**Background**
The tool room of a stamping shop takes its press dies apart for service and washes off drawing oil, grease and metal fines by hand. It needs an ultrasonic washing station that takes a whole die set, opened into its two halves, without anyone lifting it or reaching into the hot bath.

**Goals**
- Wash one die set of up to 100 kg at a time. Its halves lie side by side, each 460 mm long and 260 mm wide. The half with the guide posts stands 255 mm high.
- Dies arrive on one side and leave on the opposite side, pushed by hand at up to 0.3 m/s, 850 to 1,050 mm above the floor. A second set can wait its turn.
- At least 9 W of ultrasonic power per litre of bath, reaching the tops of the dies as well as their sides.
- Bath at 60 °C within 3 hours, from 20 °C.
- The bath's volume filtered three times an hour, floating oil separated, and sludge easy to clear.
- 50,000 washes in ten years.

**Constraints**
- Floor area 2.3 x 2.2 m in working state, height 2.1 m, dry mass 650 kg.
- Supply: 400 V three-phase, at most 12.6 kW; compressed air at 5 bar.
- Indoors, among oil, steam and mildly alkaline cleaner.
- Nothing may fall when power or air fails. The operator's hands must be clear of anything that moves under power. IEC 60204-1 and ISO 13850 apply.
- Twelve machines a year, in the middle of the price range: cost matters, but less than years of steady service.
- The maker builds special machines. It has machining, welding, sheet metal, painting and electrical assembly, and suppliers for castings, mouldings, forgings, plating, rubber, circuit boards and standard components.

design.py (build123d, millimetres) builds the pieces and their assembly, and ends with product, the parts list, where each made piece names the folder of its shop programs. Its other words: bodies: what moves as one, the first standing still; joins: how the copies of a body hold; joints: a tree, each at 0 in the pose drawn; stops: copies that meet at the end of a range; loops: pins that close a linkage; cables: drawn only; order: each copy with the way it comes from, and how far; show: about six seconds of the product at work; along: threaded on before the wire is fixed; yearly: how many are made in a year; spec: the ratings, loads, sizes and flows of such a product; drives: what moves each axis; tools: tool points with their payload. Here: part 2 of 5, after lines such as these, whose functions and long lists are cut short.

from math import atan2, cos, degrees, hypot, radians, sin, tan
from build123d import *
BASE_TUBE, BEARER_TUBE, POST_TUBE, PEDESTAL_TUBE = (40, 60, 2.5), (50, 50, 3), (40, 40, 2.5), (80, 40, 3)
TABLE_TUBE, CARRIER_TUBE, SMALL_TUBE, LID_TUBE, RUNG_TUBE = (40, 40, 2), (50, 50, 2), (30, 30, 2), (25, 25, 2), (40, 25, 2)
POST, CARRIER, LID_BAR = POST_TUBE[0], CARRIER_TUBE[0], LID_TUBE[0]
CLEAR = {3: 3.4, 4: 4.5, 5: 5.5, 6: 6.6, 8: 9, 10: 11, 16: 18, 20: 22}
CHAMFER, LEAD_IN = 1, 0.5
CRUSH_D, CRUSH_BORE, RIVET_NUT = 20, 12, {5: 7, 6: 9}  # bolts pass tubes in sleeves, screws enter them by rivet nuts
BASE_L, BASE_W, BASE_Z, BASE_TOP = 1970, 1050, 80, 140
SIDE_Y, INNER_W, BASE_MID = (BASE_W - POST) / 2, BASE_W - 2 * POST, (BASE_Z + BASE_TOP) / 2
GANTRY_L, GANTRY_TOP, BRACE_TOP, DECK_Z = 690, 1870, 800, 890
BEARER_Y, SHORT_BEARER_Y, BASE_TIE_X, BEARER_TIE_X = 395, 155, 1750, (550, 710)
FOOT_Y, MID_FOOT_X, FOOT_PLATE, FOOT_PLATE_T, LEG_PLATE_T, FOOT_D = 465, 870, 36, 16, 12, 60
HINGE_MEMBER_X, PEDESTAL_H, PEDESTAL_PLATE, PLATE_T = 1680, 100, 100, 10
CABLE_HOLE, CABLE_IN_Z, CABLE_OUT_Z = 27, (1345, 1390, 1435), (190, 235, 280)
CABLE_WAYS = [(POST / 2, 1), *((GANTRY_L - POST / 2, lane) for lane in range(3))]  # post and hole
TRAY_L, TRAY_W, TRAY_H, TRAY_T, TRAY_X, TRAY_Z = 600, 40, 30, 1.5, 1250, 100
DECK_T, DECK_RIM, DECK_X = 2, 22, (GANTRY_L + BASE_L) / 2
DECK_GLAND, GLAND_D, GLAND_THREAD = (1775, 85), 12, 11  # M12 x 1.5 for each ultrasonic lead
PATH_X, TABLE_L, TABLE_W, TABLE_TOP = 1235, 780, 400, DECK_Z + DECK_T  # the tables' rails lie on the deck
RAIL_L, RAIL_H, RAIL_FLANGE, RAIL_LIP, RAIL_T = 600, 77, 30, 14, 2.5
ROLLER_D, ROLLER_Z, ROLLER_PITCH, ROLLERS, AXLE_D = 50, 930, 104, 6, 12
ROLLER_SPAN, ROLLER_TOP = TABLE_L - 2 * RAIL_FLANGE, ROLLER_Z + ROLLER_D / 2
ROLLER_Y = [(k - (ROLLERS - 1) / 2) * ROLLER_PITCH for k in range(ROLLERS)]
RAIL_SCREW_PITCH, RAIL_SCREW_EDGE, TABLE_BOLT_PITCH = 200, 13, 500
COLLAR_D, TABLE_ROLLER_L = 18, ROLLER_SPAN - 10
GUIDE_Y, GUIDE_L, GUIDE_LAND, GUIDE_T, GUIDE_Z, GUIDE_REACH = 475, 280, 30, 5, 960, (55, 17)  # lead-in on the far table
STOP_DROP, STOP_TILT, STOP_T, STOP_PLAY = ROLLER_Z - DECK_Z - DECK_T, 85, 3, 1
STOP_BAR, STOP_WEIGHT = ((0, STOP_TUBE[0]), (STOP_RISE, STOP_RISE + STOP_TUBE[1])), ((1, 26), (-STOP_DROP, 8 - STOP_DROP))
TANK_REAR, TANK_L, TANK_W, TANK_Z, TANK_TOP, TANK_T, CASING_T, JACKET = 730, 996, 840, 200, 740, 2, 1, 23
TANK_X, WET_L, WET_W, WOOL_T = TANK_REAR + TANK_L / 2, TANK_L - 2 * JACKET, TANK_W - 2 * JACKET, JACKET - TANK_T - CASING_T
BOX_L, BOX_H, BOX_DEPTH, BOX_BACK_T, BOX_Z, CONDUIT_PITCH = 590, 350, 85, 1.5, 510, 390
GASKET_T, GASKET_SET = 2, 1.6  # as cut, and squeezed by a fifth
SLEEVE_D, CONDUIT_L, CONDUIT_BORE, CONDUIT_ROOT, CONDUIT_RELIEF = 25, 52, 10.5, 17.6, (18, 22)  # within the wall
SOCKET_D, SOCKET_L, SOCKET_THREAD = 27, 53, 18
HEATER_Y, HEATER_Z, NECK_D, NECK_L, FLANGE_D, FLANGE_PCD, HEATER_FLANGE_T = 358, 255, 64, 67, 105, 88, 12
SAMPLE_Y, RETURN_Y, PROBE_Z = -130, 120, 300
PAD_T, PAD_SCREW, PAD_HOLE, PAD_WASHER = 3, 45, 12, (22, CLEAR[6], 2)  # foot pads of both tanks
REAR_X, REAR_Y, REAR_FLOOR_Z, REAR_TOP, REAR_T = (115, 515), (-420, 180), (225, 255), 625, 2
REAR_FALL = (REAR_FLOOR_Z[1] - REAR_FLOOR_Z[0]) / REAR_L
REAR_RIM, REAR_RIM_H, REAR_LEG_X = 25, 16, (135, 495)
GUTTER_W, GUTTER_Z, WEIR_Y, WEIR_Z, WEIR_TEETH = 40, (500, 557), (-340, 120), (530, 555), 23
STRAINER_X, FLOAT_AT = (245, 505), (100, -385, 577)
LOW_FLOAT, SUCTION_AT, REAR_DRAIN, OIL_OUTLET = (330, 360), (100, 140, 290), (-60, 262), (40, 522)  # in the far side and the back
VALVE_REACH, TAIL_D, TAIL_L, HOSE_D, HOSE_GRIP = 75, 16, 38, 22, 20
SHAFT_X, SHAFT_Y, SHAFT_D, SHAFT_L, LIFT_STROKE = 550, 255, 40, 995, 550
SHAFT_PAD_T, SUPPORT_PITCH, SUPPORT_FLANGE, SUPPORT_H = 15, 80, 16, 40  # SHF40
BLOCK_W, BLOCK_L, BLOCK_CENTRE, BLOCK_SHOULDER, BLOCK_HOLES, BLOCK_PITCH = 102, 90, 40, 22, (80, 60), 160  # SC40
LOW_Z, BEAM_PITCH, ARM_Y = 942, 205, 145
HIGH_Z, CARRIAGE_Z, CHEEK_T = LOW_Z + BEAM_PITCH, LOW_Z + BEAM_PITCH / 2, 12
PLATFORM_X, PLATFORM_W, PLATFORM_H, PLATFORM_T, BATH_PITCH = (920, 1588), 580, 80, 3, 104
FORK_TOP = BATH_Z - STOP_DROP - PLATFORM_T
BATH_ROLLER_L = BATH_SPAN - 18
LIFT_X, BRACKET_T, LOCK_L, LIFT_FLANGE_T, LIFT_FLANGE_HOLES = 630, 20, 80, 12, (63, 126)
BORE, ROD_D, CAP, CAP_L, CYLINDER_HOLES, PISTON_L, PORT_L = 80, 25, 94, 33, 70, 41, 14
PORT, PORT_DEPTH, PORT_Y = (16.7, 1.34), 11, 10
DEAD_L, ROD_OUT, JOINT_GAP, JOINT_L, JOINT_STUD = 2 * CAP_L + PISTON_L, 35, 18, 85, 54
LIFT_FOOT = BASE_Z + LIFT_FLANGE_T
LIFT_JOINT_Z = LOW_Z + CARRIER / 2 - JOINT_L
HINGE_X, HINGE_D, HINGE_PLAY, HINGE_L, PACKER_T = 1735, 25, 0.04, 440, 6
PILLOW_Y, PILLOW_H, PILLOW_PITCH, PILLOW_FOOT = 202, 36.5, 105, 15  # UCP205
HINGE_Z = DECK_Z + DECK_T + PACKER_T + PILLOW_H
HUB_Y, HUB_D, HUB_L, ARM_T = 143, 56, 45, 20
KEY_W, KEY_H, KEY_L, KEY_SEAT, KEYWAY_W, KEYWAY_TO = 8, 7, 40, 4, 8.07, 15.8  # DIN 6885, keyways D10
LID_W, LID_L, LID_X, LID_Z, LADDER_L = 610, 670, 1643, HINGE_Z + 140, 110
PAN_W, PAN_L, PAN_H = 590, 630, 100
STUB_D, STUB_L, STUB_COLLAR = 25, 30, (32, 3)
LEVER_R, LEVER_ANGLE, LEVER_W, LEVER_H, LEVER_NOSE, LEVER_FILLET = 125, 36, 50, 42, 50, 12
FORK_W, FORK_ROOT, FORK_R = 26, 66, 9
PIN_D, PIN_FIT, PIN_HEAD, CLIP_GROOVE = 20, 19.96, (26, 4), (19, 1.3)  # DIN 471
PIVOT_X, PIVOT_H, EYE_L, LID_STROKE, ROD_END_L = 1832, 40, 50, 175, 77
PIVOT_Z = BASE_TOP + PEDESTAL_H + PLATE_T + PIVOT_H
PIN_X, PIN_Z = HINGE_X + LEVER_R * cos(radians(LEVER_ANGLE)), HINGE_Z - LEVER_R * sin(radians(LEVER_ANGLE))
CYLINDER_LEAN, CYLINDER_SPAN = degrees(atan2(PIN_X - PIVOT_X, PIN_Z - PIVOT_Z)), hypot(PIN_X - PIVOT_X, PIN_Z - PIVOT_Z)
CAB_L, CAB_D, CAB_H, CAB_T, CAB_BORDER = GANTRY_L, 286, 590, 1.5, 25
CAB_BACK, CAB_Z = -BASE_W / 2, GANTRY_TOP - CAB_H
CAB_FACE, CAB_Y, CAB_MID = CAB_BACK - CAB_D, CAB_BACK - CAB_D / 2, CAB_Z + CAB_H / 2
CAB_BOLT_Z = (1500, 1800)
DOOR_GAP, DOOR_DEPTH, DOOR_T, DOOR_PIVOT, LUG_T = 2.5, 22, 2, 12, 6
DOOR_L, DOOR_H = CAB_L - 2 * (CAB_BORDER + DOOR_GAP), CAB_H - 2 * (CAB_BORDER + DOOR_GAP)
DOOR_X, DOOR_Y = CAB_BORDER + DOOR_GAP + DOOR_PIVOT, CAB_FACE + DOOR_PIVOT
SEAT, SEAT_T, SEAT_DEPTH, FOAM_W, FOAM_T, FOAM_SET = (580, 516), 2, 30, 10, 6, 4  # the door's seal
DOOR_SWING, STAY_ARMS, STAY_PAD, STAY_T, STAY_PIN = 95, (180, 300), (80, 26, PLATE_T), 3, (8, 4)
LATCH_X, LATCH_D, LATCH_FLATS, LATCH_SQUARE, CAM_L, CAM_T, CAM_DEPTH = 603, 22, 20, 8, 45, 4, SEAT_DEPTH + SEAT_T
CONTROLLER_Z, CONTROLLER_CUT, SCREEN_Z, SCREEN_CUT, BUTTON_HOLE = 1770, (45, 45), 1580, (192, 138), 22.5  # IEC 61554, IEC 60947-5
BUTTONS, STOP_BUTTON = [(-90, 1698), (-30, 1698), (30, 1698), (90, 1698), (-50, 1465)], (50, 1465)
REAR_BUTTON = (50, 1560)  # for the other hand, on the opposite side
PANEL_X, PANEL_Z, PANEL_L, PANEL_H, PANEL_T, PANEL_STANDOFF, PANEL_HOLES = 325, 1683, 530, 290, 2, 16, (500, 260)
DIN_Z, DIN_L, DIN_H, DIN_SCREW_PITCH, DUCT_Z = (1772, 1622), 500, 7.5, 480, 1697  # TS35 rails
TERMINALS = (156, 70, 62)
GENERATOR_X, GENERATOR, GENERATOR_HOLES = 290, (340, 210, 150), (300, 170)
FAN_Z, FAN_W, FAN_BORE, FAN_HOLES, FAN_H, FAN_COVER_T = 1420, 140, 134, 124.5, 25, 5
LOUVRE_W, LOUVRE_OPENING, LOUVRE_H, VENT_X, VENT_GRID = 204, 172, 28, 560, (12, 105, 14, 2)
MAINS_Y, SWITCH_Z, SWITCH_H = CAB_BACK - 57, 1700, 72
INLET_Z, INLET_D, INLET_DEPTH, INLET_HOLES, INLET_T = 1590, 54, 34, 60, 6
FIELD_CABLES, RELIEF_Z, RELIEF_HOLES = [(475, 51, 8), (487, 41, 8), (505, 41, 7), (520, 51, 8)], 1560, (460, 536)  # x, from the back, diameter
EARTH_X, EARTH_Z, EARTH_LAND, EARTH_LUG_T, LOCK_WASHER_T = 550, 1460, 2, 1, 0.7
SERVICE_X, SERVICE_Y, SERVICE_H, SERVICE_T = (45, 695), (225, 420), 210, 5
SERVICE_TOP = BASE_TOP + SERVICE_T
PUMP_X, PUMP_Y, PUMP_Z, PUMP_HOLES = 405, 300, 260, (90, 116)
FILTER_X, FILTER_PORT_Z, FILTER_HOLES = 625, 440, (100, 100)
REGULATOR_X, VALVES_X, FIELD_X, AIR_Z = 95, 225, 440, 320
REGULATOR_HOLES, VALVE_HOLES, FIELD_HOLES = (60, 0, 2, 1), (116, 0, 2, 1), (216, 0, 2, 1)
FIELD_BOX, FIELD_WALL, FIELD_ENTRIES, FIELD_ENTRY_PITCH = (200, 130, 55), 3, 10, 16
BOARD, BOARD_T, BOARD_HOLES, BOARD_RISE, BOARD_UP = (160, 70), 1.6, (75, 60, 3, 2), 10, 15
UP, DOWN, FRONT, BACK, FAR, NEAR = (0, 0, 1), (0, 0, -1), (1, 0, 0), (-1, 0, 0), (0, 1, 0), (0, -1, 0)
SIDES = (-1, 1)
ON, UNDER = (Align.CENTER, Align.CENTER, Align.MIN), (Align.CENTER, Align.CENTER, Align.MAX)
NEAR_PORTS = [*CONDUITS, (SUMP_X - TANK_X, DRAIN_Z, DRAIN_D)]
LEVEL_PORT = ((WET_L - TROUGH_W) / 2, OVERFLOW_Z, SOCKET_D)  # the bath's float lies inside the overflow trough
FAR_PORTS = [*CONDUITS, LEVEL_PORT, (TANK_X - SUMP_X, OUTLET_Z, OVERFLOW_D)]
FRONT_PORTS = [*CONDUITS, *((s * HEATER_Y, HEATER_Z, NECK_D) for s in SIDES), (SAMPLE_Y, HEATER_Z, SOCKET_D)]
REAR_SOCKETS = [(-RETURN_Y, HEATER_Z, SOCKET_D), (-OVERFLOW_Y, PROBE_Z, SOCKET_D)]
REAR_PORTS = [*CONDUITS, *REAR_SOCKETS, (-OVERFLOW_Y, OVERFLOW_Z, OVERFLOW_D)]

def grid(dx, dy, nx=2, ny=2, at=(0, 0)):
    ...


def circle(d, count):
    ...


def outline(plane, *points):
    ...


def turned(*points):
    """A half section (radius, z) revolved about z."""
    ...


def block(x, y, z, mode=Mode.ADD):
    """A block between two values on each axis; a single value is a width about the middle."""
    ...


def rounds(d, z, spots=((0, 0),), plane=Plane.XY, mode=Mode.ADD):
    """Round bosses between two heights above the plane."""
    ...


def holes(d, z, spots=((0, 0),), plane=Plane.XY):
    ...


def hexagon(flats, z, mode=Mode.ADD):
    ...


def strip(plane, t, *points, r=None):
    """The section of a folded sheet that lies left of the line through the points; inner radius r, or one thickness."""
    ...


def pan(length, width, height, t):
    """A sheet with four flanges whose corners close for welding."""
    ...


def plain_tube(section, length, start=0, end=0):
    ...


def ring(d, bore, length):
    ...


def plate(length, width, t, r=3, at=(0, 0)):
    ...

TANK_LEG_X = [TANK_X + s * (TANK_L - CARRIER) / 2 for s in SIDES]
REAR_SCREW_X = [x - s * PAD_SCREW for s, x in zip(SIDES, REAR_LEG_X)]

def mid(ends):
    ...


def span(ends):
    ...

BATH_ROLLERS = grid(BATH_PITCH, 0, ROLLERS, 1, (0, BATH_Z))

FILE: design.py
def make_platform_rail():
    """Its web stands above the rollers and guides the die; the stops rest on its flange."""
    with BuildPart() as part:
        extrude(strip(Plane.XZ, PLATFORM_T, (0, PLATFORM_H), (0, 0), (35, 0), r=4), PLATFORM_W / 2, both=True)
        holes(CLEAR[8], (0, PLATFORM_T), [(y, z - FORK_TOP) for y, z in BATH_ROLLERS], Plane.YZ)
    return part.part


def make_lift_bracket():
    with BuildPart() as part:
        plate(135, 70, BRACKET_T, 5, (-32.5, 0))
        holes(CLEAR[20], (0, BRACKET_T))
    return part.part


def make_lift_flange():
    with BuildPart() as part:
        plate(104, 156, LIFT_FLANGE_T)
        holes(CLEAR[10], (0, LIFT_FLANGE_T), grid(*LIFT_FLANGE_HOLES) + grid(CYLINDER_HOLES, CYLINDER_HOLES))
    return part.part


# ---------------------------------------------------------------- air cylinders

def cylinder_body(foot, stroke, lock=0):
    """Caps, barrel and tie rods from z = foot; the ports look to +x."""
    top, corners = foot + DEAD_L + stroke, grid(CYLINDER_HOLES, CYLINDER_HOLES)
    for z in (foot, top - CAP_L):
        with BuildSketch(Plane.XY.offset(z)) as cap:
            RectangleRounded(CAP, CAP, 6)
        extrude(cap.sketch, CAP_L)
        holes(PORT[0], (CAP / 2 - PORT_DEPTH, CAP / 2), [(PORT_Y, z + CAP_L / 2)], Plane.YZ)
        holes(9, (CAP / 2 - 4, CAP / 2), [(-14, z + CAP_L / 2)], Plane.YZ)
    rounds(BORE + 7, (foot + CAP_L, top - CAP_L))
    rounds(10, (foot + CAP_L, top - CAP_L), corners)
    if lock:
        block(CAP - 4, CAP - 4, (top, top + lock))
    holes(14, (top + lock - 5, top + lock), corners)
    rounds(47, (top + lock, top + lock + 21))
    holes(BORE, (foot + CAP_L, top - CAP_L))
    holes(ROD_D + 0.06, (top - CAP_L, top + lock + 21))


def ports(foot, stroke):
    return [(CAP / 2, PORT_Y, foot + z) for z in (CAP_L / 2, DEAD_L + stroke - CAP_L / 2)]


def make_flow_control():
    """Throttles the air that leaves a cylinder, and so sets its speed."""
    with BuildPart() as part:
        turned((0, -9), (PORT[0] / 2, -9), (PORT[0] / 2, 0), (10, 0), (10, PORT_L), (4, PORT_L), (4, PORT_L + 4), (0, PORT_L + 4))
    return part.part


def piston_rod(foot, shoulder):
    with BuildPart() as part:
        rounds(BORE - 0.1, (foot + CAP_L, foot + CAP_L + PISTON_L))
        rounds(ROD_D, (foot + CAP_L, shoulder))
        rounds(20, (shoulder, shoulder + 40))
    return part.part


def make_lift_cylinder():
    with BuildPart() as part:
        cylinder_body(0, LIFT_STROKE, LOCK_L)
        holes(10, (0, 20), grid(CYLINDER_HOLES, CYLINDER_HOLES))
    return part.part


def make_lift_piston_rod():
    return piston_rod(0, LIFT_JOINT_Z - JOINT_GAP - LIFT_FOOT)


def make_lid_cylinder():
    """The origin is the middle of the rear eye."""
    with BuildPart() as part:
        cylinder_body(EYE_L, LID_STROKE)
        block(CAP - 4, CAP - 4, (EYE_L - 12, EYE_L))
        block(40, 32, (0, EYE_L))
        rounds(40, (-16, 16), plane=Plane.XZ)
        holes(PIN_D, (-16, 16), plane=Plane.XZ)
    return part.part


LID_SHOULDER = EYE_L + DEAD_L + LID_STROKE + ROD_OUT


def make_lid_piston_rod():
    return piston_rod(EYE_L, LID_SHOULDER)


def make_clevis_bracket():
    with BuildPart() as part:
        plate(CAP, CAP, 12, 6)
        block(40, LEVER_W, (12, PIVOT_H))
        rounds(40, (-LEVER_W / 2, LEVER_W / 2), [(0, PIVOT_H)], Plane.XZ)
        block(44, 32.4, (12, 2 * PIVOT_H), Mode.SUBTRACT)
        holes(PIN_D, (-LEVER_W, LEVER_W), [(0, PIVOT_H)], Plane.XZ)
        holes(CLEAR[10], (0, 12), grid(CYLINDER_HOLES, CYLINDER_HOLES))
        holes(30, (0, 12))
    return part.part


def make_floating_joint():
    with BuildPart() as part:
        turned((0, 25), (26, 25), (30, 29), (30, 55), (29, 56), (30, 57), (30, 66), (22, 74), (10, 74), (10, JOINT_L + JOINT_STUD), (0, JOINT_L + JOINT_STUD))
        hexagon(30, (0, 25))
        hexagon(27, (74, JOINT_L))
        holes(20, (0, 26))
    return part.part


def make_rod_end():
    """ISO 12240-4 size 20; the origin is the middle of the eye."""
    with BuildPart() as part:
        rounds(50, (-9, 9), plane=Plane.XZ)
        rounds(30, (-12.5, 12.5), plane=Plane.XZ)
        turned((0, -ROD_END_L), (15, -ROD_END_L), (15, 10 - ROD_END_L), (12.5, 14 - ROD_END_L), (12.5, -36), (8, -20), (0, -20))
        holes(PIN_D, (-13, 13), plane=Plane.XZ)
        holes(20, (-ROD_END_L, 33 - ROD_END_L))
    return part.part


PIN_GROOVE = LEVER_W + 0.3


def make_clevis_pin():
    """The head bears on z = 0; the groove takes a DIN 471 ring."""
    r, root, a, b, end = PIN_FIT / 2, CLIP_GROOVE[0] / 2, PIN_GROOVE, PIN_GROOVE + CLIP_GROOVE[1], LEVER_W + 6
    with BuildPart() as part:
        turned((0, 0), (r, 0), (r, a), (root, a), (root, b), (r, b), (r, end - CHAMFER), (r - CHAMFER, end), (0, end))
        rounds(PIN_HEAD[0], (-PIN_HEAD[1], 0))
    return part.part


def make_circlip():
    with BuildPart() as part:
        rounds(26, (0, 1.2))
        holes(19, (0, 1.2))
        block((0, 14), 3, (0, 1.2), Mode.SUBTRACT)
    return part.part


def make_reed_switch():
    """Its bracket clamps on a tie rod, which runs along z; +x points away from the barrel."""
    with BuildPart() as part:
        block((-3, 14), 14, 28)
        holes(10, (-14, 14))
        block((-3, 0), 10, 28, Mode.SUBTRACT)
    return part.part


# ---------------------------------------------------------------- lid

def make_hinge_packer():
    with BuildPart() as part:
        plate(152, 42, PACKER_T)
        holes(12, (0, PACKER_T), grid(PILLOW_PITCH, 0, 2, 1))
    return part.part


def make_pillow_block():
    centre = [(0, PILLOW_H)]
    with BuildPart() as part:
        plate(140, 38, PILLOW_FOOT, 10)
        extrude(outline(Plane.XZ, (-42, PILLOW_FOOT), (42, PILLOW_FOOT), (32, 46), (-32, 46)), 9, both=True)
        rounds(69, (-13, 13), centre, Plane.XZ)
        rounds(7, (33, 41), plane=Plane((0, 0, PILLOW_H), z_dir=(1, 0, 1)))  # grease nipple
        holes(52, (-8, 8), centre, Plane.XZ)
        holes(46, (-20, 20), centre, Plane.XZ)
        holes(12, (0, PILLOW_FOOT), grid(PILLOW_PITCH, 0, 2, 1))
    return part.part


INSERT_SCREW_Z = 17


def make_bearing_insert():
    with BuildPart() as part:
        rounds(51.94, (-7.9, 7.9))
        rounds(35, (-13, 22))
        holes(HINGE_D, (-13, 22))
        holes(6, (0, 20), [(0, INSERT_SCREW_Z)], Plane.YZ)
    return part.part


def make_hinge_shaft():
    """Three key seats in line, on the +x side."""
    with BuildPart() as part:
        rounds(HINGE_D - HINGE_PLAY, (-HINGE_L / 2, HINGE_L / 2))
        chamfer(part.edges().filter_by(GeomType.CIRCLE), CHAMFER)
        with BuildSketch(Plane.YZ.offset(HINGE_D / 2 - KEY_SEAT)):
            with GridLocations(0, HUB_Y, 1, 3):
                SlotOverall(KEY_L, KEY_W, rotation=90)
        extrude(amount=KEY_SEAT, mode=Mode.SUBTRACT)
    return part.part


def make_key():
    with BuildPart() as part:
        with BuildSketch():
            SlotOverall(KEY_L - 0.2, KEY_W)
        extrude(amount=KEY_H)
    return part.part


def keyed_bore(length):
    """A chamfered bore along z, with its keyway and a set screw over the key toward +x."""
    r, z = HINGE_D / 2, length / 2
    revolve(outline(Plane.XZ, (0, -z), (r + LEAD_IN, -z), (r, LEAD_IN - z), (r, z - LEAD_IN), (r + LEAD_IN, z), (0, z)), Axis.Z, mode=Mode.SUBTRACT)
    block((0, KEYWAY_TO), KEYWAY_W, length, Mode.SUBTRACT)
    holes(8, (KEYWAY_TO, HUB_D), plane=Plane.YZ)


def make_lid_hub():
    with BuildPart() as part:
        rounds(HUB_D, (-HUB_L / 2, HUB_L / 2))
        chamfer(part.edges().filter_by(GeomType.CIRCLE), CHAMFER)
        keyed_bore(HUB_L)
    return part.part


def make_lid_lever():
    """The hub's axis is z; the forked arm points to -x."""
    tip = -LEVER_R - LEVER_NOSE
    with BuildPart() as part:
        with BuildSketch() as sketch:
            Circle(HUB_D / 2)
            Rectangle(-tip, LEVER_H, align=(Align.MAX, Align.CENTER))
            fillet(sketch.vertices().filter_by(lambda v: v.X < -1), LEVER_FILLET)
        extrude(amount=LEVER_W / 2, both=True)
        with BuildSketch(Plane.XZ):
            with Locations((-FORK_ROOT, 0)):
                RectangleRounded(-tip, FORK_W, FORK_R, align=(Align.MAX, Align.CENTER))
        extrude(amount=LEVER_H, both=True, mode=Mode.SUBTRACT)
        holes(PIN_D, (-LEVER_W, LEVER_W), [(-LEVER_R, 0)])
        keyed_bore(LEVER_W)
    return part.part


def make_lid_arm():
    """The origin is the hinge axis."""
    top = LID_Z - HINGE_Z
    with BuildPart() as part:
        extrude(outline(Plane.XY, (-18, 0), (15, 0), (15, top), (-35, top)), ARM_T / 2, both=True)
        holes(HUB_D + 0.2, (-ARM_T, ARM_T))
    return part.part


def make_lid_rail():
    return plain_tube(LID_TUBE, LID_W, 45, 45)


def make_lid_stile():
    return plain_tube(LID_TUBE, LID_L, 45, 45)


def make_lid_end_rung():
    return plain_tube(LID_TUBE, LADDER_L - LID_BAR, 0, 45)


def make_lid_rung():
    return plain_tube(RUNG_TUBE, LADDER_L - 2 * LID_BAR)


def make_lid_pan():
    """The radiating pan of the fifth box, which the lid dips into the bath over the die; the face is z = 0."""
    with BuildPart() as part:
        pan(PAN_W, PAN_L, PAN_H - BOX_BACK_T, TANK_T)
    return part.part


def make_lid_back():
    with BuildPart() as part:
        plate(PAN_W, PAN_L, BOX_BACK_T, 2)
        holes(CONDUIT_BORE + 4, (0, BOX_BACK_T), grid(0, CONDUIT_PITCH, 1, 2))
    return part.part


def make_lid_stub():
    """Tapped for the gland of the lid's lead, or for a plug."""
    r, collar, shoulder = STUB_D / 2, STUB_COLLAR[0] / 2, STUB_COLLAR[1]
    with BuildPart() as part:
        turned((0, 0), (collar, 0), (collar, shoulder), (r, shoulder), (r, STUB_L - CHAMFER), (r - CHAMFER, STUB_L), (0, STUB_L))
        holes(CONDUIT_BORE, (0, STUB_L))
        holes(GLAND_D, (STUB_L - GLAND_THREAD, STUB_L))
    return part.part


# ---------------------------------------------------------------- cabinet

def make_cabinet_body():
    """Back and both narrow sides; the origin is the middle of the back's lower edge."""
    x, y = CAB_L / 2, CAB_T - CAB_D
    controls = Plane((x, -CAB_D / 2, -CAB_Z), x_dir=FAR, z_dir=FRONT)
    fan = Plane((-x, -CAB_D / 2, FAN_Z - CAB_Z), x_dir=NEAR, z_dir=BACK)
    with BuildPart() as part:
        extrude(strip(Plane.XY, CAB_T, (x, y), (x, 0), (-x, 0), (-x, y)), CAB_H - CAB_T)
        with BuildSketch(controls):
            for z, cut in ((CONTROLLER_Z, CONTROLLER_CUT), (SCREEN_Z, SCREEN_CUT)):
                with Locations((0, z)):
                    Rectangle(*cut)
            with Locations(*BUTTONS, STOP_BUTTON):
                Circle(BUTTON_HOLE / 2)
        with BuildSketch(fan):
            Circle(FAN_BORE / 2)
            with GridLocations(FAN_HOLES, FAN_HOLES, 2, 2):
                Circle(CLEAR[4] / 2)
            with Locations((CAB_Y - MAINS_Y, INLET_Z - FAN_Z)):
                Circle(INLET_D / 2 + 1)
                with GridLocations(INLET_HOLES, INLET_HOLES, 2, 2):
                    Circle(CLEAR[4] / 2)
            with Locations((CAB_Y - MAINS_Y, SWITCH_Z - FAN_Z), (REAR_BUTTON[0], REAR_BUTTON[1] - FAN_Z)):
                Circle(BUTTON_HOLE / 2)
            with Locations((CAB_Y - MAINS_Y, SWITCH_Z - FAN_Z)):
                Rectangle(3.4, 13, align=(Align.CENTER, Align.MIN))  # keeps the switch from turning, IEC 60947-5
        extrude(amount=-CAB_T, mode=Mode.SUBTRACT)
        holes(CLEAR[10] + 1, (0, CAB_T), [(s * (x - POST / 2), z - CAB_Z) for s in SIDES for z in CAB_BOLT_Z], Plane.XZ)
        holes(CABLE_HOLE, (0, CAB_T), [(u - x, CABLE_IN_Z[lane] - CAB_Z) for u, lane in CABLE_WAYS], Plane.XZ)
    return part.part


def make_cabinet_roof():
    with BuildPart() as part:
        block(CAB_L, CAB_D - CAB_T, (0, CAB_T))
    return part.part


def make_cabinet_floor():
    """The fan's air leaves through the slots."""
    with BuildPart() as part:
        plate(CAB_L - 2 * CAB_T, CAB_D - 2 * CAB_T, CAB_T, 2)
        holes(CLEAR[6], (0, CAB_T), grid(*GENERATOR_HOLES, at=(GENERATOR_X - CAB_L / 2, 0)))
        with BuildSketch():
            with Locations(*grid(*VENT_GRID, (VENT_X - CAB_L / 2, 0))):
                SlotOverall(95, 5, rotation=90)
        extrude(amount=CAB_T, mode=Mode.SUBTRACT)
    return part.part


def make_cabinet_face():
    with BuildPart() as part:
        block(CAB_L, CAB_H, (0, CAB_T))
        block(CAB_L - 2 * CAB_BORDER, CAB_H - 2 * CAB_BORDER, (0, CAB_T), Mode.SUBTRACT)
    return part.part


def latch_section(play=0, x=0):
    """Round with two flats, which keep the latch from turning in the door."""
    with BuildSketch() as sketch:
        with Locations((x, 0)):
            Circle((LATCH_D + play) / 2)
            Rectangle(LATCH_FLATS + play, 2 * LATCH_D, mode=Mode.INTERSECT)
    return sketch.sketch


def make_cabinet_door():
    """Turns on two shoulder screws; a quarter-turn latch draws its other side onto the seal."""
    with BuildPart() as part:
        pan(DOOR_L, DOOR_H, DOOR_DEPTH, DOOR_T)
        holes(STAY_PIN[0] + 0.3, (-DOOR_H, DOOR_H), [(DOOR_L / 2 - DOOR_PIVOT, DOOR_PIVOT)], Plane.XZ)
        extrude(latch_section(0.3, CAB_L / 2 - LATCH_X), DOOR_T, mode=Mode.SUBTRACT)
    return part.part


def make_door_lug():
    with BuildPart() as part:
        block((CAB_T - DOOR_X, 15), 2 * (DOOR_PIVOT - CAB_T), (0, LUG_T))
        holes(6, (0, LUG_T))
    return part.part


DOOR_LUG_Z = (CAB_MID - DOOR_H / 2 - LUG_T - 0.1, CAB_MID + DOOR_H / 2 + 1)


def make_latch_housing():
    """Its collar bears on z = 0, the outside of the door."""
    with BuildPart() as part:
        turned((0, -3), (12, -3), (14, -1), (14, 0), (0, 0))
        extrude(latch_section(), CAM_DEPTH - 4)
        holes(14, (0, CAM_DEPTH))
        holes(17, (-3, 3))
    return part.part


def make_latch_spindle():
    """A square key turns it."""
    with BuildPart() as part:
        turned((0, -3), (8.4, -3), (8.4, 3), (6.95, 3), (6.95, CAM_DEPTH - 3.9), (9, CAM_DEPTH - 3.9), (9, CAM_DEPTH), (0, CAM_DEPTH))
        block(LATCH_SQUARE, LATCH_SQUARE, (CAM_DEPTH, CAM_DEPTH + CAM_T - 0.5))
        block(LATCH_SQUARE, LATCH_SQUARE, (-3, 5), Mode.SUBTRACT)
        holes(6, (CAM_DEPTH - 10, CAM_DEPTH + CAM_T))
    return part.part


def make_latch_cam():
    """Its bevel rides up behind the seat plate."""
    with BuildPart() as part:
        plate(CAM_L + 11, 22, CAM_T, 8, ((11 - CAM_L) / 2, 0))
        chamfer(part.edges().group_by(Axis.Z)[0], CAM_T / 2)
        block(LATCH_SQUARE + 0.1, LATCH_SQUARE + 0.1, (0, CAM_T), Mode.SUBTRACT)
    return part.part


def make_seat_plate():
    with BuildPart() as part:
        block(CAB_L - 2 * CAB_T, CAB_H - 2 * CAB_T, (0, SEAT_T))
        with BuildSketch() as opening:
            Rectangle(*SEAT)
            fillet(opening.vertices().filter_by(lambda v: v.X * v.Y < 0), 2 * SEAT_T)
        extrude(amount=SEAT_T, mode=Mode.SUBTRACT)
    return part.part


def make_seat_collar():
    """Two of these make the edge that the door's foam closes on."""
    x, y = SEAT[0] / 2, SEAT[1] / 2
    with BuildPart() as part:
        extrude(strip(Plane.XY, SEAT_T, (-x, -y), (x, -y), (x, y - SEAT_T)), SEAT_DEPTH + SEAT_T - DOOR_T - FOAM_SET)
    return part.part


def make_door_gasket():
    with BuildPart() as part:
        plate(*(side - SEAT_T + FOAM_W for side in SEAT), FOAM_T)
        block(*(side - SEAT_T - FOAM_W for side in SEAT), (0, FOAM_T), Mode.SUBTRACT)
    return part.part


# The stay's pins on the door and on the seat, from the door's hinge
STAY_PINS = [Vector(arm, depth + STAY_PAD[1] / 2 - DOOR_PIVOT) for arm, depth in zip(STAY_ARMS, (DOOR_T, DOOR_T + FOAM_T + 1))]
STAY_SHUT, STAY_OPEN = (STAY_PINS[1] - STAY_PINS[0].rotate(Axis.Z, -angle) for angle in (0, DOOR_SWING))


def make_door_stay():
    """Hinged on the door; the end of its slot stops the door before it bears on the cabinet's face."""
    near, far, d = STAY_SHUT.length - 3, STAY_OPEN.length - 0.1, STAY_PIN[0] + 0.3
    with BuildPart() as part:
        with BuildSketch():
            with Locations((far / 2, 0)):
                SlotCenterToCenter(far, 20)
            with Locations(((near + far) / 2, 0)):
                SlotCenterToCenter(far - near, d, mode=Mode.SUBTRACT)
            Circle(d / 2, mode=Mode.SUBTRACT)
        extrude(amount=STAY_T)
    return part.part


def make_stay_pad():
    with BuildPart() as part:
        plate(*STAY_PAD)
        holes(6, (0, STAY_PAD[2]))
    return part.part


def make_stay_screw():
    """DIN 923: the shoulder stands on z = 0."""
    d, height = STAY_PIN
    with BuildPart() as part:
        turned((0, -9), (3, -9), (3, 0), (d / 2, 0), (d / 2, height), (6.5, height), (6.5, height + 3.1), (0, height + 3.1))
        block(14, 1.6, (height + 1.5, height + 4), Mode.SUBTRACT)
    return part.part


def make_weld_standoff():
    with BuildPart() as part:
        rounds(12, (0, PANEL_STANDOFF))
        holes(6, (2, PANEL_STANDOFF))
    return part.part


def make_earth_stud():
    with BuildPart() as part:
        rounds(12, (0, EARTH_LAND))
        rounds(6, (0, 16))
    return part.part


def make_earth_lug():
    with BuildPart() as part:
        rounds(12, (0, EARTH_LUG_T))
        block(6, (0, 10), (0, EARTH_LUG_T))
        block(6, (10, 18), (0, 5))
        holes(6.4, (0, EARTH_LUG_T))
    return part.part


RAIL_SCREWS, RELIEF_SCREWS = [(PANEL_X + s * DIN_SCREW_PITCH / 2, z) for z in (*DIN_Z, DUCT_Z) for s in SIDES], [(x, RELIEF_Z) for x in RELIEF_HOLES]
PANEL_OUT, CLINCH_HOLE, RELIEF_FOOT = CAB_T + PANEL_STANDOFF + PANEL_T, 5.4, 5


def make_mounting_plate():
    with BuildPart() as part:
        plate(PANEL_L, PANEL_H, PANEL_T)
        holes(CLEAR[6] + 1, (0, PANEL_T), grid(*PANEL_HOLES))
        holes(CLINCH_HOLE, (0, PANEL_T), [(x - PANEL_X, z - PANEL_Z) for x, z in RAIL_SCREWS + RELIEF_SCREWS])
    return part.part


def make_strain_relief():
    """Grips the four cables that hang in the post."""
    with BuildPart() as part:
        plate(span(RELIEF_HOLES) + 12, 20, RELIEF_FOOT)
        plate(span(RELIEF_HOLES) - 12, 20, 42)
        for x, out, d in FIELD_CABLES:
            holes(d, (-10, 10), [(x - mid(RELIEF_HOLES), out - PANEL_OUT)], Plane.XZ)
        holes(CLEAR[4], (0, RELIEF_FOOT), grid(span(RELIEF_HOLES), 0, 2, 1))
    return part.part


def make_mains_inlet():
    """IEC 60309, five poles; the flange bears on z = 0 and the terminals lie inside the wall."""
    with BuildPart() as part:
        plate(75, 75, INLET_T, 6)
        rounds(INLET_D, (-INLET_DEPTH, 0))
        rounds(64, (0, 60))
        holes(58, (14, 60))
        rounds(6, (14, 56), circle(30, 5))
        holes(CLEAR[4], (0, INLET_T), grid(INLET_HOLES, INLET_HOLES))
    return part.part


def make_din_rail():
    """EN 60715 TS35 x 7.5."""
    half = [(13.5, 0), (13.5, DIN_H - 1), (17.5, DIN_H - 1), (17.5, DIN_H), (12.5, DIN_H), (12.5, 1)]
    with BuildPart() as part:
        extrude(outline(Plane.YZ, *half, *((-y, z) for y, z in half[::-1])), DIN_L / 2, both=True)
        holes(CLEAR[4], (0, 1), grid(DIN_SCREW_PITCH, 0, 2, 1))
    return part.part


def make_wiring_duct():
    with BuildPart() as part:
        block(DIN_L, 30, (0, 40))
        block(DIN_L, 27, (1, 40), Mode.SUBTRACT)
        with Locations(*((x, 0, 10) for x, _ in grid(20, 0, 24, 1))):
            Box(8, 30, 30, align=ON, mode=Mode.SUBTRACT)
        holes(CLEAR[4], (0, 1), grid(DIN_SCREW_PITCH, 0, 2, 1))
    return part.part


def rail_device(width, height, depth, poles):
    """A case that snaps on a TS35 rail at z = 0, with a row of terminals on each shoulder."""
    with BuildPart() as part:
        block(width, height, (0, depth - 18))
        block(width, height / 2, (0, depth))
        for s in SIDES:
            block(width, (s * 17.6, s * 19), (-6, 0))
            block(width, (s * 17, s * 19), (-2.5, -1.05))
        holes(4, (depth - 24, depth), grid(width / poles, height * 0.75, poles, 2))
    return part.part


def make_main_switch():
    """Stands inside the wall; its bush passes through to the handle."""
    with BuildPart() as part:
        plate(54, SWITCH_H, 59)
        rounds(22, (-12, 0))
        block(3, (0, 12.7), (-CAB_T, 0))
    return part.part


def make_isolator_handle():
    with BuildPart() as part:
        rounds(65, (0, 16))
        plate(14, 56, 35)
        holes(22, (0, 12))
    return part.part


def make_residual_current_breaker():
    return rail_device(72, 90, 70, 4)


def make_control_breaker():
    return rail_device(18, 85, 70, 1)


def make_heater_breaker():
    return rail_device(54, 85, 70, 3)


def make_generator_breaker():
    return rail_device(54, 85, 70, 3)


def make_power_supply():
    return rail_device(55, 90, 100, 4)


def make_plc():
    return rail_device(130, 90, 75, 16)


def make_safety_relay():
    return rail_device(23, 100, 115, 3)


def make_contactor():
    return rail_device(45, 78, 86, 4)


def make_pump_breaker():
    return rail_device(45, 90, 78, 3)


def make_terminal_strip():
    return rail_device(*TERMINALS, 30)


def make_generator():
    length, width, height = GENERATOR
    with BuildPart() as part:
        plate(length, width, height, 6)
        with Locations(*((x, 0, height) for x, _ in grid(20, 0, 14, 1))):
            Box(8, width - 50, 4, align=UNDER, mode=Mode.SUBTRACT)
        holes(6, (0, 14), grid(*GENERATOR_HOLES))
    return part.part


def make_cabinet_fan():
    with BuildPart() as part:
        plate(FAN_W, FAN_W, FAN_H, 6)
        holes(FAN_BORE, (0, FAN_H))
        rounds(44, (2, FAN_H))
        block(FAN_W - 4, 6, (FAN_H - 4, FAN_H))
        block(6, FAN_W - 4, (FAN_H - 4, FAN_H))
        holes(CLEAR[4], (0, FAN_H), grid(FAN_HOLES, FAN_HOLES))
    return part.part


def make_fan_louvre():
    """Its slats shed drips and splashes and keep fingers from the fan; its screws sit in wells."""
    screws, behind = grid(FAN_HOLES, FAN_HOLES), (FAN_COVER_T, LOUVRE_H)
    with BuildPart() as part:
        plate(LOUVRE_W, LOUVRE_W, FAN_COVER_T, 6)
        plate(LOUVRE_OPENING + 4, LOUVRE_OPENING + 4, LOUVRE_H)
        block(LOUVRE_OPENING, LOUVRE_OPENING, behind, Mode.SUBTRACT)
        for y, _ in grid(12, 0, 14, 1):
            slat = outline(Plane.YZ, (y - 7, LOUVRE_H), (y - 5, LOUVRE_H), (y + 7, LOUVRE_H - 12), (y + 5, LOUVRE_H - 12))
            extrude(slat, LOUVRE_OPENING / 2 + 1, both=True)
        rounds(24, behind, screws)
        holes(21, behind, screws)
        holes(FAN_BORE, (0, FAN_COVER_T))
        holes(CLEAR[4], (0, FAN_COVER_T), screws)
    return part.part


def panel_instrument(cut, border, proud, depth):
    """A bezel on z = 0 and a case that passes the cut-out."""
    with BuildPart() as part:
        plate(cut[0] + 2 * border, cut[1] + 2 * border, proud, 2)
        block(cut[0] - 0.6, cut[1] - 0.6, (-depth, 0))
        block(cut[0] - 6, cut[1] - 6, (proud - 0.5, proud), Mode.SUBTRACT)
    return part.part


def panel_clip(cut):
    with BuildPart() as part:
        block(cut[0] + 10, cut[1] + 10, (-12, 0))
        block(cut[0] - 0.6, cut[1] - 0.6, (-12, 0), Mode.SUBTRACT)
    return part.part


def make_touch_panel():
    return panel_instrument(SCREEN_CUT, 4, 6, 32)


def make_touch_panel_clip():
    return panel_clip(SCREEN_CUT)


def make_temperature_controller():
    return panel_instrument(CONTROLLER_CUT, 1.5, 10, 80)


def make_controller_clip():
    return panel_clip(CONTROLLER_CUT)


def make_push_button():
    with BuildPart() as part:
        turned((0, -40), (9, -40), (9, -16), (11, -16), (11, 0), (14, 0), (14, 9), (11, 10), (11, 13), (0, 13))
    return part.part


def make_emergency_stop():
    with BuildPart() as part:
        turned((0, -40), (9, -40), (9, -16), (11, -16), (11, 0), (14, 0), (14, 5), (9, 5), (9, 10), (15, 10), (15, 16), (10, 19), (0, 20))
    return part.part


def make_button_nut():
    return ring(29, 22, 6)


# ---------------------------------------------------------------- pump, air and field wiring

SERVICE_HOLES = [p for x, pattern in ((REGULATOR_X, REGULATOR_HOLES), (VALVES_X, VALVE_HOLES), (FIELD_X, FIELD_HOLES)) for p in grid(*pattern, (x, AIR_Z))]
PUMP_SCREWS = grid(*PUMP_HOLES, at=(PUMP_X, PUMP_Y)) + grid(*FILTER_HOLES, at=(FILTER_X, PUMP_Y))


def make_service_plate():
    """Pump and filter stand on it; the air parts and the field box hang outside its upright. The origin is the middle of the heel."""
    x0, y0 = mid(SERVICE_X), SERVICE_Y[1]
    with BuildPart() as part:
        extrude(strip(Plane.YZ, SERVICE_T, (-span(SERVICE_Y), 0), (0, 0), (0, SERVICE_H)), span(SERVICE_X) / 2, both=True)
        holes(CLEAR[6], (0, SERVICE_T), [(x - x0, BEARER_Y - y0) for x in REAR_SCREW_X])
        holes(5, (0, SERVICE_T), [(x - x0, y - y0) for x, y in PUMP_SCREWS])
        holes(5, (0, SERVICE_T), [(x - x0, z - BASE_TOP) for x, z in SERVICE_HOLES], Plane.XZ)
    return part.part


PUMP_INLET, PUMP_OUTLET, MOUNT_T = -185, (-135, 105), 6

def make_pump():
    """Close-coupled: the inlet looks to -x, the outlet up."""
    axis = [(0, PUMP_Z - SERVICE_TOP)]
    with BuildPart() as part:
        plate(120, 134, MOUNT_T)
        block(70, 60, (0, axis[0][1]))
        for d, reach in ((TAIL_D, (PUMP_INLET, -160)), (130, (-160, -110)), (70, (-110, -80)), (104, (-80, 90)), (96, (90, 125))):
            rounds(d, reach, axis, Plane.YZ)
        rounds(TAIL_D, (axis[0][1], axis[0][1] + PUMP_OUTLET[1]), [(PUMP_OUTLET[0], 0)])
        block(70, 64, (axis[0][1], axis[0][1] + 85))
        holes(CLEAR[5], (0, MOUNT_T), grid(*PUMP_HOLES))
    return part.part


FILTER_PORT = 80


def make_filter_housing():
    z = FILTER_PORT_Z - SERVICE_TOP
    with BuildPart() as part:
        plate(120, 120, MOUNT_T)
        turned((0, 0), (50, 0), (50, z + 20), (57, z + 20), (57, z + 36), (30, z + 48), (0, z + 50))
        rounds(TAIL_D, (-FILTER_PORT, 0), [(0, z)], Plane.YZ)
        rounds(TAIL_D, (0, FILTER_PORT), [(0, z)], Plane.XZ)
        holes(CLEAR[5], (0, MOUNT_T), grid(*FILTER_HOLES))
    return part.part


LUG_H, AIR_INLET = 4, (22, 0, 25)


def make_air_regulator():
    """Dump valve, filter bowl, regulator knob and pressure switch."""
    with BuildPart() as part:
        plate(76, 30, LUG_H)
        block(44, 44, (0, 56))
        rounds(38, (0, 110), [(0, 32)], Plane.XZ)
        rounds(30, (-62, 0), [(0, 32)], Plane.XZ)
        rounds(40, (56, 62))
        holes(CLEAR[5], (0, LUG_H), grid(*REGULATOR_HOLES))
        holes(PORT[0], (AIR_INLET[0] - PORT_DEPTH, AIR_INLET[0]), [AIR_INLET[1:]], Plane.YZ)
    return part.part


def make_air_inlet_plug():
    """Takes the shop's hose: quick coupling, nominal size 7.2."""
    with BuildPart() as part:
        turned((0, -9), (PORT[0] / 2, -9), (PORT[0] / 2, 5), (6, 5), (6, 12), (4.7, 13), (6, 16), (5, 20), (5, 25), (0, 25))
        hexagon(19, (0, 5))
        holes(7.2, (-9, 25))
    return part.part


VALVE_PITCH = 30


def make_valve_manifold():
    """Two 5/3 valves with pilot checks for the cylinders, and a 3/2 valve for the rod lock."""
    with BuildPart() as part:
        plate(130, 60, LUG_H)
        block(100, 70, (0, 44))
        with Locations(*((x, 15, 44) for x, _ in grid(VALVE_PITCH, 0, 3, 1))):
            Box(24, 125, 32, align=ON)
        holes(CLEAR[5], (0, LUG_H), grid(*VALVE_HOLES))
    return part.part


COVER_SCREWS = grid(FIELD_BOX[0] - 12, FIELD_BOX[1] - 12)
FIELD_ENTRY_H = 40


def make_field_box():
    length, width, depth = FIELD_BOX
    with BuildPart() as part:
        plate(length, width, depth, 4)
        plate(length + 30, 24, LUG_H)
        block(length - 2 * FIELD_WALL, width - 2 * FIELD_WALL, (FIELD_WALL, depth), Mode.SUBTRACT)
        rounds(10, (0, depth), COVER_SCREWS)
        holes(4, (depth - 10, depth), COVER_SCREWS)
        rounds(7, (0, BOARD_RISE), grid(*BOARD_HOLES, at=(0, BOARD_UP)))
        holes(3, (FIELD_WALL, BOARD_RISE), grid(*BOARD_HOLES, at=(0, BOARD_UP)))
        holes(CLEAR[5], (0, LUG_H), grid(*FIELD_HOLES))
        holes(9, (width / 2 - FIELD_WALL, width / 2), grid(FIELD_ENTRY_PITCH, 0, FIELD_ENTRIES, 1, (0, FIELD_ENTRY_H)), Plane.XZ)
    return part.part


def make_field_box_cover():
    with BuildPart() as part:
        plate(*FIELD_BOX[:2], FIELD_WALL, 4)
        holes(CLEAR[4], (0, FIELD_WALL), COVER_SCREWS)
    return part.part


def make_field_board():
    """Gathers switches, probe and valve coils into one cable to the PLC."""
    with BuildPart() as part:
        block(*BOARD, (0, BOARD_T))
        holes(3.2, (0, BOARD_T), grid(*BOARD_HOLES))
    return part.part


# ---------------------------------------------------------------- the work: a press die, its halves side by side

DIE_X, DIE_L, DIE_W, SHOE_T, PUNCH_T, DIE_POSTS, WASHING_Y, WAITING_Y = 1200, 460, 260, 50, 38, (175, 390), 15, 650


def make_die_shoe():
    with BuildPart() as part:
        block(DIE_W, DIE_L, (0, SHOE_T))
        with BuildSketch():
            with GridLocations(0, DIE_L, 1, 2):
                SlotOverall(140, 52, rotation=90)
            with GridLocations(*DIE_POSTS, 2, 2):
                Circle(16)
            with GridLocations(19, 19, 9, 11):
                Circle(8)
            with Locations(*grid(210, 220), *grid(0, 250, 1, 2), (115, 0)):
                Circle(6)
        extrude(amount=SHOE_T, mode=Mode.SUBTRACT)
    return part.part


def make_die_post():
    with BuildPart() as part:
        rounds(32, (0, 255))
        chamfer(part.edges().sort_by(Axis.Z)[-1], 2)
    return part.part


def make_die_post_flange():
    with BuildPart() as part:
        turned((16, 0), (36, 0), (36, 8), (33, 11), (16, 11))
    return part.part


def make_die_post_sleeve():
    with BuildPart() as part:
        turned((16, 0), (31, 0), (31, 52), (29, 52), (29, 98), (16, 98))
    return part.part


def make_punch_plate():
    with BuildPart() as part:
        block(DIE_W, DIE_L, (0, PUNCH_T))
        holes(46, (0, PUNCH_T), grid(*DIE_POSTS))
        holes(16, (0, PUNCH_T), [*grid(215, 0, 2, 1), *grid(190, 240), *grid(150, 226), *grid(36, 232)])
        for s in SIDES:
            holes(20, (s * DIE_L / 2, s * (DIE_L / 2 - 30)), [(-30, PUNCH_T / 2)], Plane.XZ)
            holes(10, (s * DIE_L / 2, s * (DIE_L / 2 - 15)), grid(225, 0, 2, 1, (0, PUNCH_T / 2)), Plane.XZ)
    return part.part


def make_punch_plate_bush():
    with BuildPart() as part:
        turned((17, -30), (23, -30), (23, 0), (31, 0), (31, 52), (17, 52))
    return part.part


# ---------------------------------------------------------------- standard fasteners

CAP_HEAD = {3: 5.5, 4: 7, 5: 8.5, 6: 10, 8: 13, 10: 16}
SOCKET = {3: 2.5, 4: 3, 5: 4, 6: 5, 8: 6, 10: 8}
FLATS = {4: 7, 6: 10, 8: 13, 10: 16, 12: 15, 16: 24, 20: 30, 22: 27}


def cap_screw(d, length):
    with BuildPart() as part:
        rounds(d, (-length, 0))
        rounds(CAP_HEAD[d], (0, d))
        hexagon(SOCKET[d], (0.45 * d, d), Mode.SUBTRACT)
    return part.part


def button_screw(d, length):
    with BuildPart() as part:
        turned((0, -length), (d / 2, -length), (d / 2, 0), (0.95 * d, 0), (0.86 * d, 0.22 * d), (0.4 * d, 0.55 * d), (0, 0.55 * d))
        hexagon(0.6 * d, (0.2 * d, d), Mode.SUBTRACT)
    return part.part


def hex_bolt(d, length):
    with BuildPart() as part:
        rounds(d, (-length, 0))
        hexagon(FLATS[d], (0, {6: 4, 8: 5.3, 10: 6.4}[d]))
    return part.part


def set_screw(d, length):
    with BuildPart() as part:
        rounds(d, (-length, 0))
        chamfer(part.edges().sort_by(Axis.Z)[0], 0.6)
        hexagon(d / 2, (-0.4 * length, 0), Mode.SUBTRACT)
    return part.part


def nut(d, height):
    with BuildPart() as part:
        hexagon(FLATS[d], (0, height))
        holes(d, (0, height))
    return part.part


def lock_nut(d, height, overall):
    with BuildPart() as part:
        hexagon(FLATS[d], (0, height))
        rounds(0.94 * FLATS[d], (0, overall))
        holes(d, (0, overall))
    return part.part


RIVET_THREAD = (-6, -13)


def rivet_nut(d):
    with BuildPart() as part:
        rounds(RIVET_NUT[d], (RIVET_THREAD[1], 0))
        holes(d, RIVET_THREAD)
        holes(d + 0.8, (RIVET_THREAD[0], 0))
    return part.part


def make_clinch_nut():
    with BuildPart() as part:
        turned((2, -0.9), (CLINCH_HOLE / 2, -0.9), (CLINCH_HOLE / 2, 0), (3.95, 0), (3.95, 2), (2, 2))
    return part.part


# ---------------------------------------------------------------- places

def lay(at, along=FRONT, inside=None):
    """Places a tube: the way it runs, and the side on which its mitres are short."""
    inside = Vector(inside) if inside else Vector(FRONT) if along[2] else Vector(UP).cross(Vector(along))
    return Plane(at, x_dir=along, z_dir=Vector(along).cross(inside)).location


def facing(at, way):
    """Turns a piece's z to the way given; on upright faces its y points up."""
    return Plane(at, x_dir=FRONT if way[2] else Vector(UP).cross(Vector(way)), z_dir=way).location


def on(places, spots=((0, 0),), z=0):
    return [place * Pos(spot[0], spot[1], z) for place in places for spot in spots]


def copies(piece, places):
    return [place * piece for place in places]


FLIP = Rot(180, 0, 0)
FLOOR = [Location()]
# Each table's own y points away from the machine; the near one comes first.
TABLES = [Location((PATH_X, s * (BASE_W + TABLE_W) / 2, 0), (0, 0, 90 - 90 * s)) for s in SIDES]
TABLE_X, TABLE_Y = (TABLE_L - POST) / 2, (TABLE_W - POST) / 2
RAILS = [t * Location((s * ROLLER_SPAN / 2, (TABLE_W - RAIL_L) / 2, TABLE_TOP), (0, 0, 90 - 90 * s)) for t in TABLES for s in SIDES]
TABLE_ROLLERS = [t * facing((0, (TABLE_W - RAIL_L) / 2 + y, ROLLER_Z), FRONT) for t in TABLES for y in ROLLER_Y]
PLATFORM_ROLLERS = [facing((mid(PLATFORM_X), y, z), FRONT) for y, z in BATH_ROLLERS]
# The stops at the platform's near and far end, the far and near table's gates to the open bath, and the stops at the near and far table's outer end.
STOPS = [facing(r.position, way) for r, way in ((PLATFORM_ROLLERS[0], BACK), (PLATFORM_ROLLERS[-1], FRONT), (TABLE_ROLLERS[ROLLERS], BACK),
                                                (TABLE_ROLLERS[0], FRONT), (TABLE_ROLLERS[ROLLERS - 1], BACK), (TABLE_ROLLERS[-1], FRONT))]
STOP_CHEEKS = [stop * Pos(0, 0, s * ((length + STOP_T) / 2 + STOP_PLAY)) for stop, length in zip(STOPS, (BATH_ROLLER_L,) * 2 + (TABLE_ROLLER_L,) * 4) for s in SIDES]
STOP_TUBES = [stop * lay((*map(mid, STOP_BAR), 0), UP) for stop in STOPS]
GUIDES = [Location((PATH_X + s * ROLLER_SPAN / 2, GUIDE_Y, GUIDE_Z), (0, 90 + 90 * s, 0)) for s in SIDES]
TRAY_Y, CROSS_TRAY_X = BEARER_Y - (BEARER_TUBE[0] + TRAY_W) / 2, BASE_TIE_X - (POST + TRAY_W) / 2
BASE_FEET = on(FLOOR, grid(BASE_L - POST, 2 * FOOT_Y, at=(BASE_L / 2, 0)) + grid(0, 2 * FOOT_Y, 1, 2, (MID_FOOT_X, 0)))
TABLE_FEET = on(TABLES, grid(2 * TABLE_X, 2 * TABLE_Y))
FOOT_PLATES, LEG_PLATES = on(BASE_FEET, z=BASE_Z - FOOT_PLATE_T), on(TABLE_FEET, z=BASE_Z)
TABLE_BOLTS = [t * facing((s * TABLE_BOLT_PITCH / 2, POST - TABLE_W / 2, DECK_Z - POST / 2), FAR) for t in TABLES for s in SIDES]

# The wet faces of the tank, looking outward from floor level: near, front, far, rear.
WALLS = [facing((TANK_X + way[0] * WET_L / 2, way[1] * WET_W / 2, 0), way) for way in (NEAR, FRONT, FAR, BACK)]
WALL_SHEETS, WOOL, CASINGS = (on(WALLS, [(0, TANK_Z)], z) for z in (0, TANK_T, JACKET - CASING_T))
BOXES = on(WALLS, [(0, BOX_Z)], -GASKET_SET - BOX_DEPTH)
HEATERS = on(WALLS[1:2], grid(2 * HEATER_Y, 0, 2, 1, (0, HEATER_Z)))
HEATER_SEAT = NECK_L + PLATE_T + GASKET_SET
# Sockets: sample, return, probe, bath level, the overflow tank's upper and lower level, suction, oil.
SOCKETS = [*on(WALLS[1:2], FRONT_PORTS[-1:]), *on(WALLS[3:], REAR_SOCKETS), *on(WALLS[2:3], [LEVEL_PORT]), facing(FLOAT_AT, BACK) * Pos(0, 0, -SOCKET_L),
           facing((LOW_FLOAT[0], REAR_Y[1] - 42, LOW_FLOAT[1]), FAR), facing(SUCTION_AT, BACK) * Pos(0, 0, -SOCKET_L), facing((REAR_X[0] - GUTTER_W + REAR_T, *OIL_OUTLET), BACK)]
MOUTHS = on(SOCKETS, z=SOCKET_L)
OVERFLOW, DRAIN, OUTLET = on(WALLS[3:], REAR_PORTS[-1:])[0], on(WALLS[:1], NEAR_PORTS[-1:])[0], on(WALLS[2:3], FAR_PORTS[-1:])[0]
OUTLETS = [OUTLET, facing((REAR_X[0] + REAR_T, *REAR_DRAIN), BACK)]
# The tips of the hose tails, in the order of the flow: suction valve, pump, filter, return valve.
TAILS = [facing(*tail) for tail in ((Vector(SUCTION_AT) + (-VALVE_REACH, TAIL_L, 0), FAR), ((PUMP_X + PUMP_INLET, PUMP_Y, PUMP_Z), BACK),
                                    ((PUMP_X + PUMP_OUTLET[0], PUMP_Y, PUMP_Z + PUMP_OUTLET[1]), UP), ((FILTER_X - FILTER_PORT, PUMP_Y, FILTER_PORT_Z), BACK),
                                    ((FILTER_X, PUMP_Y - FILTER_PORT, FILTER_PORT_Z), NEAR), ((FILTER_X, RETURN_Y, HEATER_Z + TAIL_L), UP))]
REAR_LEG_Y = (REAR_Y[0] + SMALL_TUBE[0] / 2 + 2, REAR_Y[1] - SMALL_TUBE[0] / 2 - 2)
PADS = [Location((x, y, BASE_TOP), (0, 0, 90 + 90 * s)) for xs, ys in ((TANK_LEG_X, (-BEARER_Y, BEARER_Y)), (REAR_LEG_X, (-BEARER_Y, SHORT_BEARER_Y))) for s, x in zip(SIDES, xs) for y in ys]
REAR_LEG_Z = [(BASE_TOP + PAD_T, REAR_FLOOR_Z[0] + (x + SMALL_TUBE[0] / 2 - REAR_X[0]) * REAR_FALL) for x in REAR_LEG_X]


def make_rear_tank_short_leg():
    return plain_tube(SMALL_TUBE, span(REAR_LEG_Z[0]), 0, degrees(atan2(REAR_FALL, 1)))


def make_rear_tank_long_leg():
    return plain_tube(SMALL_TUBE, span(REAR_LEG_Z[1]), 0, degrees(atan2(REAR_FALL, 1)))


SHAFTS = on(FLOOR, grid(0, 2 * SHAFT_Y, 1, 2, (SHAFT_X, 0)))
SUPPORTS = [shaft * place for shaft in SHAFTS for place in (Pos(0, 0, BRACE_TOP + SHAFT_PAD_T), Pos(0, 0, GANTRY_TOP - POST - SHAFT_PAD_T) * FLIP)]
BLOCKS = [Location((SHAFT_X, s * SHAFT_Y, CARRIAGE_Z + k * BLOCK_PITCH / 2), (0, 0, 90 + 90 * s)) for s in SIDES for k in SIDES]
LIFT = Pos(LIFT_X, 0, LIFT_FOOT) * Rot(0, 0, 90)
BRACKET_TOP = Pos(LIFT_X, 0, LOW_Z + CARRIER / 2 + BRACKET_T)
CYLINDER = Pos(PIVOT_X, 0, PIVOT_Z) * Rot(0, CYLINDER_LEAN, 0)
REEDS = [c * Pos(x * CYLINDER_HOLES / 2, CYLINDER_HOLES / 2, foot + CAP_L + PISTON_L / 2 + k * stroke) * Rot(0, 0, 90 - 45 * x) for c, x, foot, stroke in ((LIFT, 1, 0, LIFT_STROKE), (CYLINDER, -1, EYE_L, LID_STROKE)) for k in (0, 1)]
THROTTLES = [c * facing(port, FRONT) for c, foot, stroke in ((LIFT, 0, LIFT_STROKE), (CYLINDER, EYE_L, LID_STROKE)) for port in ports(foot, stroke)]

# The hinge's own z is the machine's y; its x points to the keys, away from the lever.
HINGE = Pos(HINGE_X, 0, HINGE_Z) * Rot(0, LEVER_ANGLE, 0) * facing((0, 0, 0), FAR)
KEYS = [HINGE * Plane((0, 0, k * HUB_Y), x_dir=UP, z_dir=FRONT).location for k in (-1, 0, 1)]
PILLOWS = on(FLOOR, grid(0, 2 * PILLOW_Y, 1, 2, (HINGE_X, 0)), DECK_Z + DECK_T + PACKER_T)
INSERTS = [Plane((HINGE_X, s * PILLOW_Y, HINGE_Z), x_dir=FRONT, z_dir=(0, -s, 0)).location * Rot(0, 0, s * 45) for s in SIDES]
PINS = [facing((x, -LEVER_W / 2, z), FAR) for x, z in ((PIVOT_X, PIVOT_Z), (PIN_X, PIN_Z))]
LID_MID, LADDER_Z, STILE_X = LID_Z + LID_L / 2, LID_Z + LID_BAR / 2, LID_X + LID_BAR / 2
LID_BOX = [facing((LID_X - PAN_H, 0, LID_MID), FRONT)]
# Of each box's two conduits one takes the lead and the other a vent plug.
LEAD_SIDES = (-1, 1, 1, 1)
LEAD_MOUTHS, SPARE_MOUTHS = ([*(wall * Pos(k * side * CONDUIT_PITCH / 2, BOX_Z, CONDUIT_L - GASKET_SET - BOX_BACK_T) for wall, side in zip(WALLS, LEAD_SIDES)),
                              *on(LID_BOX, [(0, -k * CONDUIT_PITCH / 2)], PAN_H + STUB_L)] for k in (1, -1))

CONTROLS = [facing((CAB_L, CAB_Y, 0), FRONT)]
PANEL = [facing((0, CAB_BACK - PANEL_OUT, 0), NEAR)]
CAB_BOLTS = [(x, z) for x in (POST / 2, CAB_L - POST / 2) for z in CAB_BOLT_Z]
CABLE_ENTRIES = [facing((x, CAB_BACK - CAB_T, CABLE_IN_Z[lane]), NEAR) for x, lane in CABLE_WAYS]
DOOR = facing((CAB_L / 2, CAB_FACE, CAB_MID), FAR)
DOOR_HINGE, LATCH = Pos(DOOR_X, DOOR_Y, 0), facing((LATCH_X, CAB_FACE, CAB_MID), FAR)
STAY_Z = CAB_MID + SEAT[1] / 2 - SEAT_T - STAY_PAD[2]
STAY_SEATS = [DOOR_HINGE * Pos(pin) * lift for pin, lift in zip(STAY_PINS, (Pos(0, 0, STAY_Z - STAY_PIN[1]), Pos(0, 0, STAY_Z) * FLIP))]
FAN, OUTSIDE, INSIDE = facing((0, CAB_Y, FAN_Z), BACK), facing((0, MAINS_Y, 0), BACK), facing((CAB_T, MAINS_Y, 0), FRONT)
BUTTON_SEATS = [*on(CONTROLS, BUTTONS), facing((0, CAB_Y, 0), BACK) * Pos(REAR_BUTTON)]
# Earth studs, each lug pointing along its own y: cabinet; cabinet and door; frame; frame and wash tank
EARTHS = [facing(spot, way) * Rot(0, 0, turn) for spot, way, turn in (
    ((EARTH_X, CAB_BACK - CAB_T, EARTH_Z), NEAR, 0), ((CAB_T, CAB_FACE + 55, EARTH_Z), FRONT, 180), ((100, CAB_FACE + DOOR_T, EARTH_Z), FAR, 180),
    ((POST / 2, -280, BASE_TOP), UP, 180), ((800, SIDE_Y, BASE_TOP), UP, 180), ((800, TANK_W / 2, 240), FAR, 180))]
# Where each device sits along the upper and the lower rail.
RCD_X, BREAKER_X, SUPPLY_X, PLC_X = 127, (175, 215, 275, 335), 395, 492
